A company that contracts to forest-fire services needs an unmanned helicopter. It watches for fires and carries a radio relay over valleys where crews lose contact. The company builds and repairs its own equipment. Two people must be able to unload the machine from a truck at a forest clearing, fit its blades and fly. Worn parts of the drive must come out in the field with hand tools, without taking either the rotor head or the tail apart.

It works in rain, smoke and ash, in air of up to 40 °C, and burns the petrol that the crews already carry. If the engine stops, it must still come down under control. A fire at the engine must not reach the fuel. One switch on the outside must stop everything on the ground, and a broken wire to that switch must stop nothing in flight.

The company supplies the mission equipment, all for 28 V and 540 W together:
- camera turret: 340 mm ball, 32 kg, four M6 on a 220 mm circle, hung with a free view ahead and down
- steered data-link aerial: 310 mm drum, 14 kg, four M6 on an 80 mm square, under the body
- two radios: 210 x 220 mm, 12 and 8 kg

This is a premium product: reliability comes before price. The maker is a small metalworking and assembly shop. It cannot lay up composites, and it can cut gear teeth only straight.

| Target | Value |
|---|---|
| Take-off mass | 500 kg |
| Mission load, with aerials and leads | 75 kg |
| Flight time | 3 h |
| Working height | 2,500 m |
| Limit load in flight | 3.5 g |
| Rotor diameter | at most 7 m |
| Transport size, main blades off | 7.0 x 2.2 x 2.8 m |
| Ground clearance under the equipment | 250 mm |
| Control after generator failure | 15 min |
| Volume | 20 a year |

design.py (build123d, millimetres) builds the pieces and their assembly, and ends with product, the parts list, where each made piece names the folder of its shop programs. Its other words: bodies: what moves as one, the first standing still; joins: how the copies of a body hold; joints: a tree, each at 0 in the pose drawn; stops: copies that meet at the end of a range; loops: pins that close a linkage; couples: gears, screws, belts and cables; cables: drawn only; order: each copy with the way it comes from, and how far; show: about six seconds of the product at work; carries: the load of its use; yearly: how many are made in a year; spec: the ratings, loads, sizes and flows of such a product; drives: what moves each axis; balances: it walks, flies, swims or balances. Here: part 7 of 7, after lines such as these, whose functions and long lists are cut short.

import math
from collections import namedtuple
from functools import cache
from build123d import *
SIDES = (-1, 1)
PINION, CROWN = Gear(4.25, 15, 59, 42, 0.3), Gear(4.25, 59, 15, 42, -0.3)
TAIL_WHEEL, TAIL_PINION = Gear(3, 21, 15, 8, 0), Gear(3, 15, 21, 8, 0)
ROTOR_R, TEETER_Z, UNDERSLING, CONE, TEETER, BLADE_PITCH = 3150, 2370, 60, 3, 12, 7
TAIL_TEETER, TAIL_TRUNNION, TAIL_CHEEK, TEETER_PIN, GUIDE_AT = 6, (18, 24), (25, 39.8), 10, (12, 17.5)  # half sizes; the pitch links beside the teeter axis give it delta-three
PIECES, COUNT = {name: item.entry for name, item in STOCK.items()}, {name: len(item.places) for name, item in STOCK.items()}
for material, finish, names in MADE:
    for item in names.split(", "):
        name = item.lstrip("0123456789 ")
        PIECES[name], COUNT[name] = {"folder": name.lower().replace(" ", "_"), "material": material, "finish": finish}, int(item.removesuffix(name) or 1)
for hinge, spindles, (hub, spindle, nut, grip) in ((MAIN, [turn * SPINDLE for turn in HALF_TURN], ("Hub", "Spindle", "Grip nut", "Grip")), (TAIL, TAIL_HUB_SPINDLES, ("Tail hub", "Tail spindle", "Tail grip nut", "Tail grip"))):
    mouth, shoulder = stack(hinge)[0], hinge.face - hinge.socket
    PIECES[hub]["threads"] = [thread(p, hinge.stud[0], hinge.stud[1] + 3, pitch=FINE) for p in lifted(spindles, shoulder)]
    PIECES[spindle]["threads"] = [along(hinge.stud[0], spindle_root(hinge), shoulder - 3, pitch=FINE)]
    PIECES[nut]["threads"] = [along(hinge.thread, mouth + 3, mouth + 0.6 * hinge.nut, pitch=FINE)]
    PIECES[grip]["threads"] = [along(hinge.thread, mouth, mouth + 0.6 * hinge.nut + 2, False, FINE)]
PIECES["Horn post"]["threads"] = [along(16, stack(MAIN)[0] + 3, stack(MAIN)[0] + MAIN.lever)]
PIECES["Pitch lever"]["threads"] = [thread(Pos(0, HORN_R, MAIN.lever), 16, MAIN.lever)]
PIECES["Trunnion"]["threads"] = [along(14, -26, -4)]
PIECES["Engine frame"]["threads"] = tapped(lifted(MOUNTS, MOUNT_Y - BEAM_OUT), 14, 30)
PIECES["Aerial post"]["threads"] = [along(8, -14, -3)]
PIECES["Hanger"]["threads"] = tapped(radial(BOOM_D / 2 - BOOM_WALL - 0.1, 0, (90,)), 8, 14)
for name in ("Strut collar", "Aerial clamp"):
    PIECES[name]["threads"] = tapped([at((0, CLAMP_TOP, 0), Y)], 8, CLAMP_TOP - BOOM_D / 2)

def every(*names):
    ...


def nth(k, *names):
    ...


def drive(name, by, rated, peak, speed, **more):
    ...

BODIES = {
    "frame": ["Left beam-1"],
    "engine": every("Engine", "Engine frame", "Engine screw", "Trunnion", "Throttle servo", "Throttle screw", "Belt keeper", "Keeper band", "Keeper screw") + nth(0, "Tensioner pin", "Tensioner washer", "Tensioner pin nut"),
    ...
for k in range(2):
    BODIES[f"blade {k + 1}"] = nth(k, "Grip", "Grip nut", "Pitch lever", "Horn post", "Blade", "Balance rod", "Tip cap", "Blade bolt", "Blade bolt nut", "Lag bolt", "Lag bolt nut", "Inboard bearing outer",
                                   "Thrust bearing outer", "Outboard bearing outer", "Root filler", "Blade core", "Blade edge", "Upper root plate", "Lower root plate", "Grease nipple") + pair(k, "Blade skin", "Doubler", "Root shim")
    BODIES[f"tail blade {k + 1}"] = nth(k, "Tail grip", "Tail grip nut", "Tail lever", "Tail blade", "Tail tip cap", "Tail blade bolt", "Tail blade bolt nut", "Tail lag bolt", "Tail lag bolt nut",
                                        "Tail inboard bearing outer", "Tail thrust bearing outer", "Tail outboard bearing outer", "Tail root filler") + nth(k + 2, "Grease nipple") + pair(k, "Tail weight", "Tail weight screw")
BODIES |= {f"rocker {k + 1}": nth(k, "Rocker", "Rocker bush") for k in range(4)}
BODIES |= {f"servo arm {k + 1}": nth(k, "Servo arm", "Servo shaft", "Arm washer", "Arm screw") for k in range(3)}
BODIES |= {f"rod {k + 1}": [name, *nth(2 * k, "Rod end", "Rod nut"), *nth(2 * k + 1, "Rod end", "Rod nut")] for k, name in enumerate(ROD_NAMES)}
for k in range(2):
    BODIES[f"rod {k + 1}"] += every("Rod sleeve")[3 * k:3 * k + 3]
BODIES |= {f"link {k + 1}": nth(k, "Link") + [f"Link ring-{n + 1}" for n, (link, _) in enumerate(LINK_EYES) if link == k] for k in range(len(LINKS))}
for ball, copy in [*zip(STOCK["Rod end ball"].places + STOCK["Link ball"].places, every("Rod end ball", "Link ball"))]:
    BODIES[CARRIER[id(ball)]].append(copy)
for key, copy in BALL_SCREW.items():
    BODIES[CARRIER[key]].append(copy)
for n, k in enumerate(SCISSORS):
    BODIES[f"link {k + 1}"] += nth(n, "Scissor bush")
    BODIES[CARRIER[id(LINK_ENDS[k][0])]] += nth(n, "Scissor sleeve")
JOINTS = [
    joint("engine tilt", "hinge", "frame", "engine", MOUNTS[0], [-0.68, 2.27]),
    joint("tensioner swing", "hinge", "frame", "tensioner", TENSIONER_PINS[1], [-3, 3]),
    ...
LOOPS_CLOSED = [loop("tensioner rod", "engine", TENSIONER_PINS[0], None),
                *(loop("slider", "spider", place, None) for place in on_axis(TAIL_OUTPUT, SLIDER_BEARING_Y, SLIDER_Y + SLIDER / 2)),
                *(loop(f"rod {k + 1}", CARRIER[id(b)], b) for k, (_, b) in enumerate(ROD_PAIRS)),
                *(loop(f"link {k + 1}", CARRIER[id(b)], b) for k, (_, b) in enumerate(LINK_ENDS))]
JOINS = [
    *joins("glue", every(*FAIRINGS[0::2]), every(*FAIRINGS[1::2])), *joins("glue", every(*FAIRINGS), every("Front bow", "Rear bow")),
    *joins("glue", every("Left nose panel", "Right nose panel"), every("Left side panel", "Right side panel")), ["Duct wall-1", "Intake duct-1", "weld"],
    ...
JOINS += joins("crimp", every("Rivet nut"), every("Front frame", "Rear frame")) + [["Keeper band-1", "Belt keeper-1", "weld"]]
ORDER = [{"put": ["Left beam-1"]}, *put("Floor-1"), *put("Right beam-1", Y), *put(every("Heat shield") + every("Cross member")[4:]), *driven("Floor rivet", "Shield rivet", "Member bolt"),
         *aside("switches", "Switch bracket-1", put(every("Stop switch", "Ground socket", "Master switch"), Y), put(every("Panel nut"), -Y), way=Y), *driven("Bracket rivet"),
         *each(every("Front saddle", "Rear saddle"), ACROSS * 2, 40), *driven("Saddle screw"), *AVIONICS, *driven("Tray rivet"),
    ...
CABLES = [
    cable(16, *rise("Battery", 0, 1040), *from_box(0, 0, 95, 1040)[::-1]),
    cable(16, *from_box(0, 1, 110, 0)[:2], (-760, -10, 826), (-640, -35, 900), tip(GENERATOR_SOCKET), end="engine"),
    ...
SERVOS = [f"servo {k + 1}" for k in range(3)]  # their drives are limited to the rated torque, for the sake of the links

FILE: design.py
product = {
    "name": "Unmanned emergency helicopter", "yearly": 20, "balances": True,
    "pieces": PIECES, "bodies": BODIES, "joins": JOINS, "joints": JOINTS, "loops": LOOPS_CLOSED, "cables": CABLES, "order": ORDER,
    "stops": [{"joint": "teeter", "at": side * TEETER, "between": ["Hub-1", "Mast-1"]} for side in SIDES]
             + [{"joint": "tail teeter", "at": side * TAIL_TEETER, "between": ["Tail hub-1", "Tail trunnion-1"]} for side in SIDES],
    "carries": [{"on": ["Tank-1"], "newtons": 900}],
    # The belt is the clutch, and is coupled only while the tensioner holds it tight
    "couples": [{"follows": "drive shaft", "drive": "engine", "between": ["Upper pulley-1", "Lower pulley-1"], "belt": "Belt-1"},
                {"follows": "main rotor", "drive": "drive shaft", "ratio": PINION.teeth / CROWN.teeth, "between": ["Crown wheel-1", "Pinion shaft-1"]},
                {"follows": "tail rotor", "drive": "drive shaft", "ratio": TAIL_WHEEL.teeth / TAIL_PINION.teeth, "between": ["Tail rotor shaft-1", "Tail wheel-1"]}],
    "drives": [drive("engine", every("Engine", "Engine flange"), 300, 344, 14340), drive("throttle", every("Throttle servo", "Throttle shaft"), 6, 10, 200),
               drive("belt tensioner", every("Tensioner", "Tensioner rod"), 8000, 10000, 2.5, brake=True),
               *(drive(name, nth(k, "Servo", "Servo shaft"), 60, 60, 90) for k, name in enumerate(SERVOS)), drive("tail servo", every("Tail servo", "Tail servo shaft"), 20, 36, 120),
               drive("turret pan", every("Turret base", "Turret yoke"), 6, 15, 60), drive("turret tilt", every("Turret yoke", "Turret ball"), 4, 10, 60), drive("fan", every("Fan frame", "Fan wheel"), 1.5, 2.5, 19800)],
    "show": [{"move": {"engine": 708, "fan": 720, "throttle": 15, **dict.fromkeys(SERVOS, -11), "tail servo": -7}, "seconds": 1.5, "steady": True},
             {"move": {"engine": 1770, "fan": 1800, "servo 1": -24, "servo 2": 4, "servo 3": 4, "teeter": 4, "tail teeter": 2, "tail servo": 0, "turret pan": 70, "turret tilt": -45}, "seconds": 1.5, "steady": True},
             {"move": {"engine": 2832, "fan": 2880, "servo 1": 14, "servo 2": 8, "servo 3": -14, "teeter": -4, "tail teeter": -2, "tail servo": 10, "turret pan": -70, "turret tilt": -90}, "seconds": 1.5, "steady": True},
             {"move": {"engine": 4248, "fan": 3960, "throttle": 0, **dict.fromkeys(SERVOS, 0), "teeter": 0, "tail teeter": 0, "tail servo": 0, "turret pan": 0, "turret tilt": 0}, "seconds": 1.5, "steady": True}],
    # The mass is an estimate: 500 kg at take-off, less 90 kg of fuel. The loads: 3.5 g on the hub, and the engine's peak torque at the mast
    "spec": {"grams": 410000, "volts": 28, "loads": [{"on": "Hub-1", "newtons": 17200, "way": [0, 0, 1]}, {"joint": "main rotor", "newton_metres": 1400}]}}
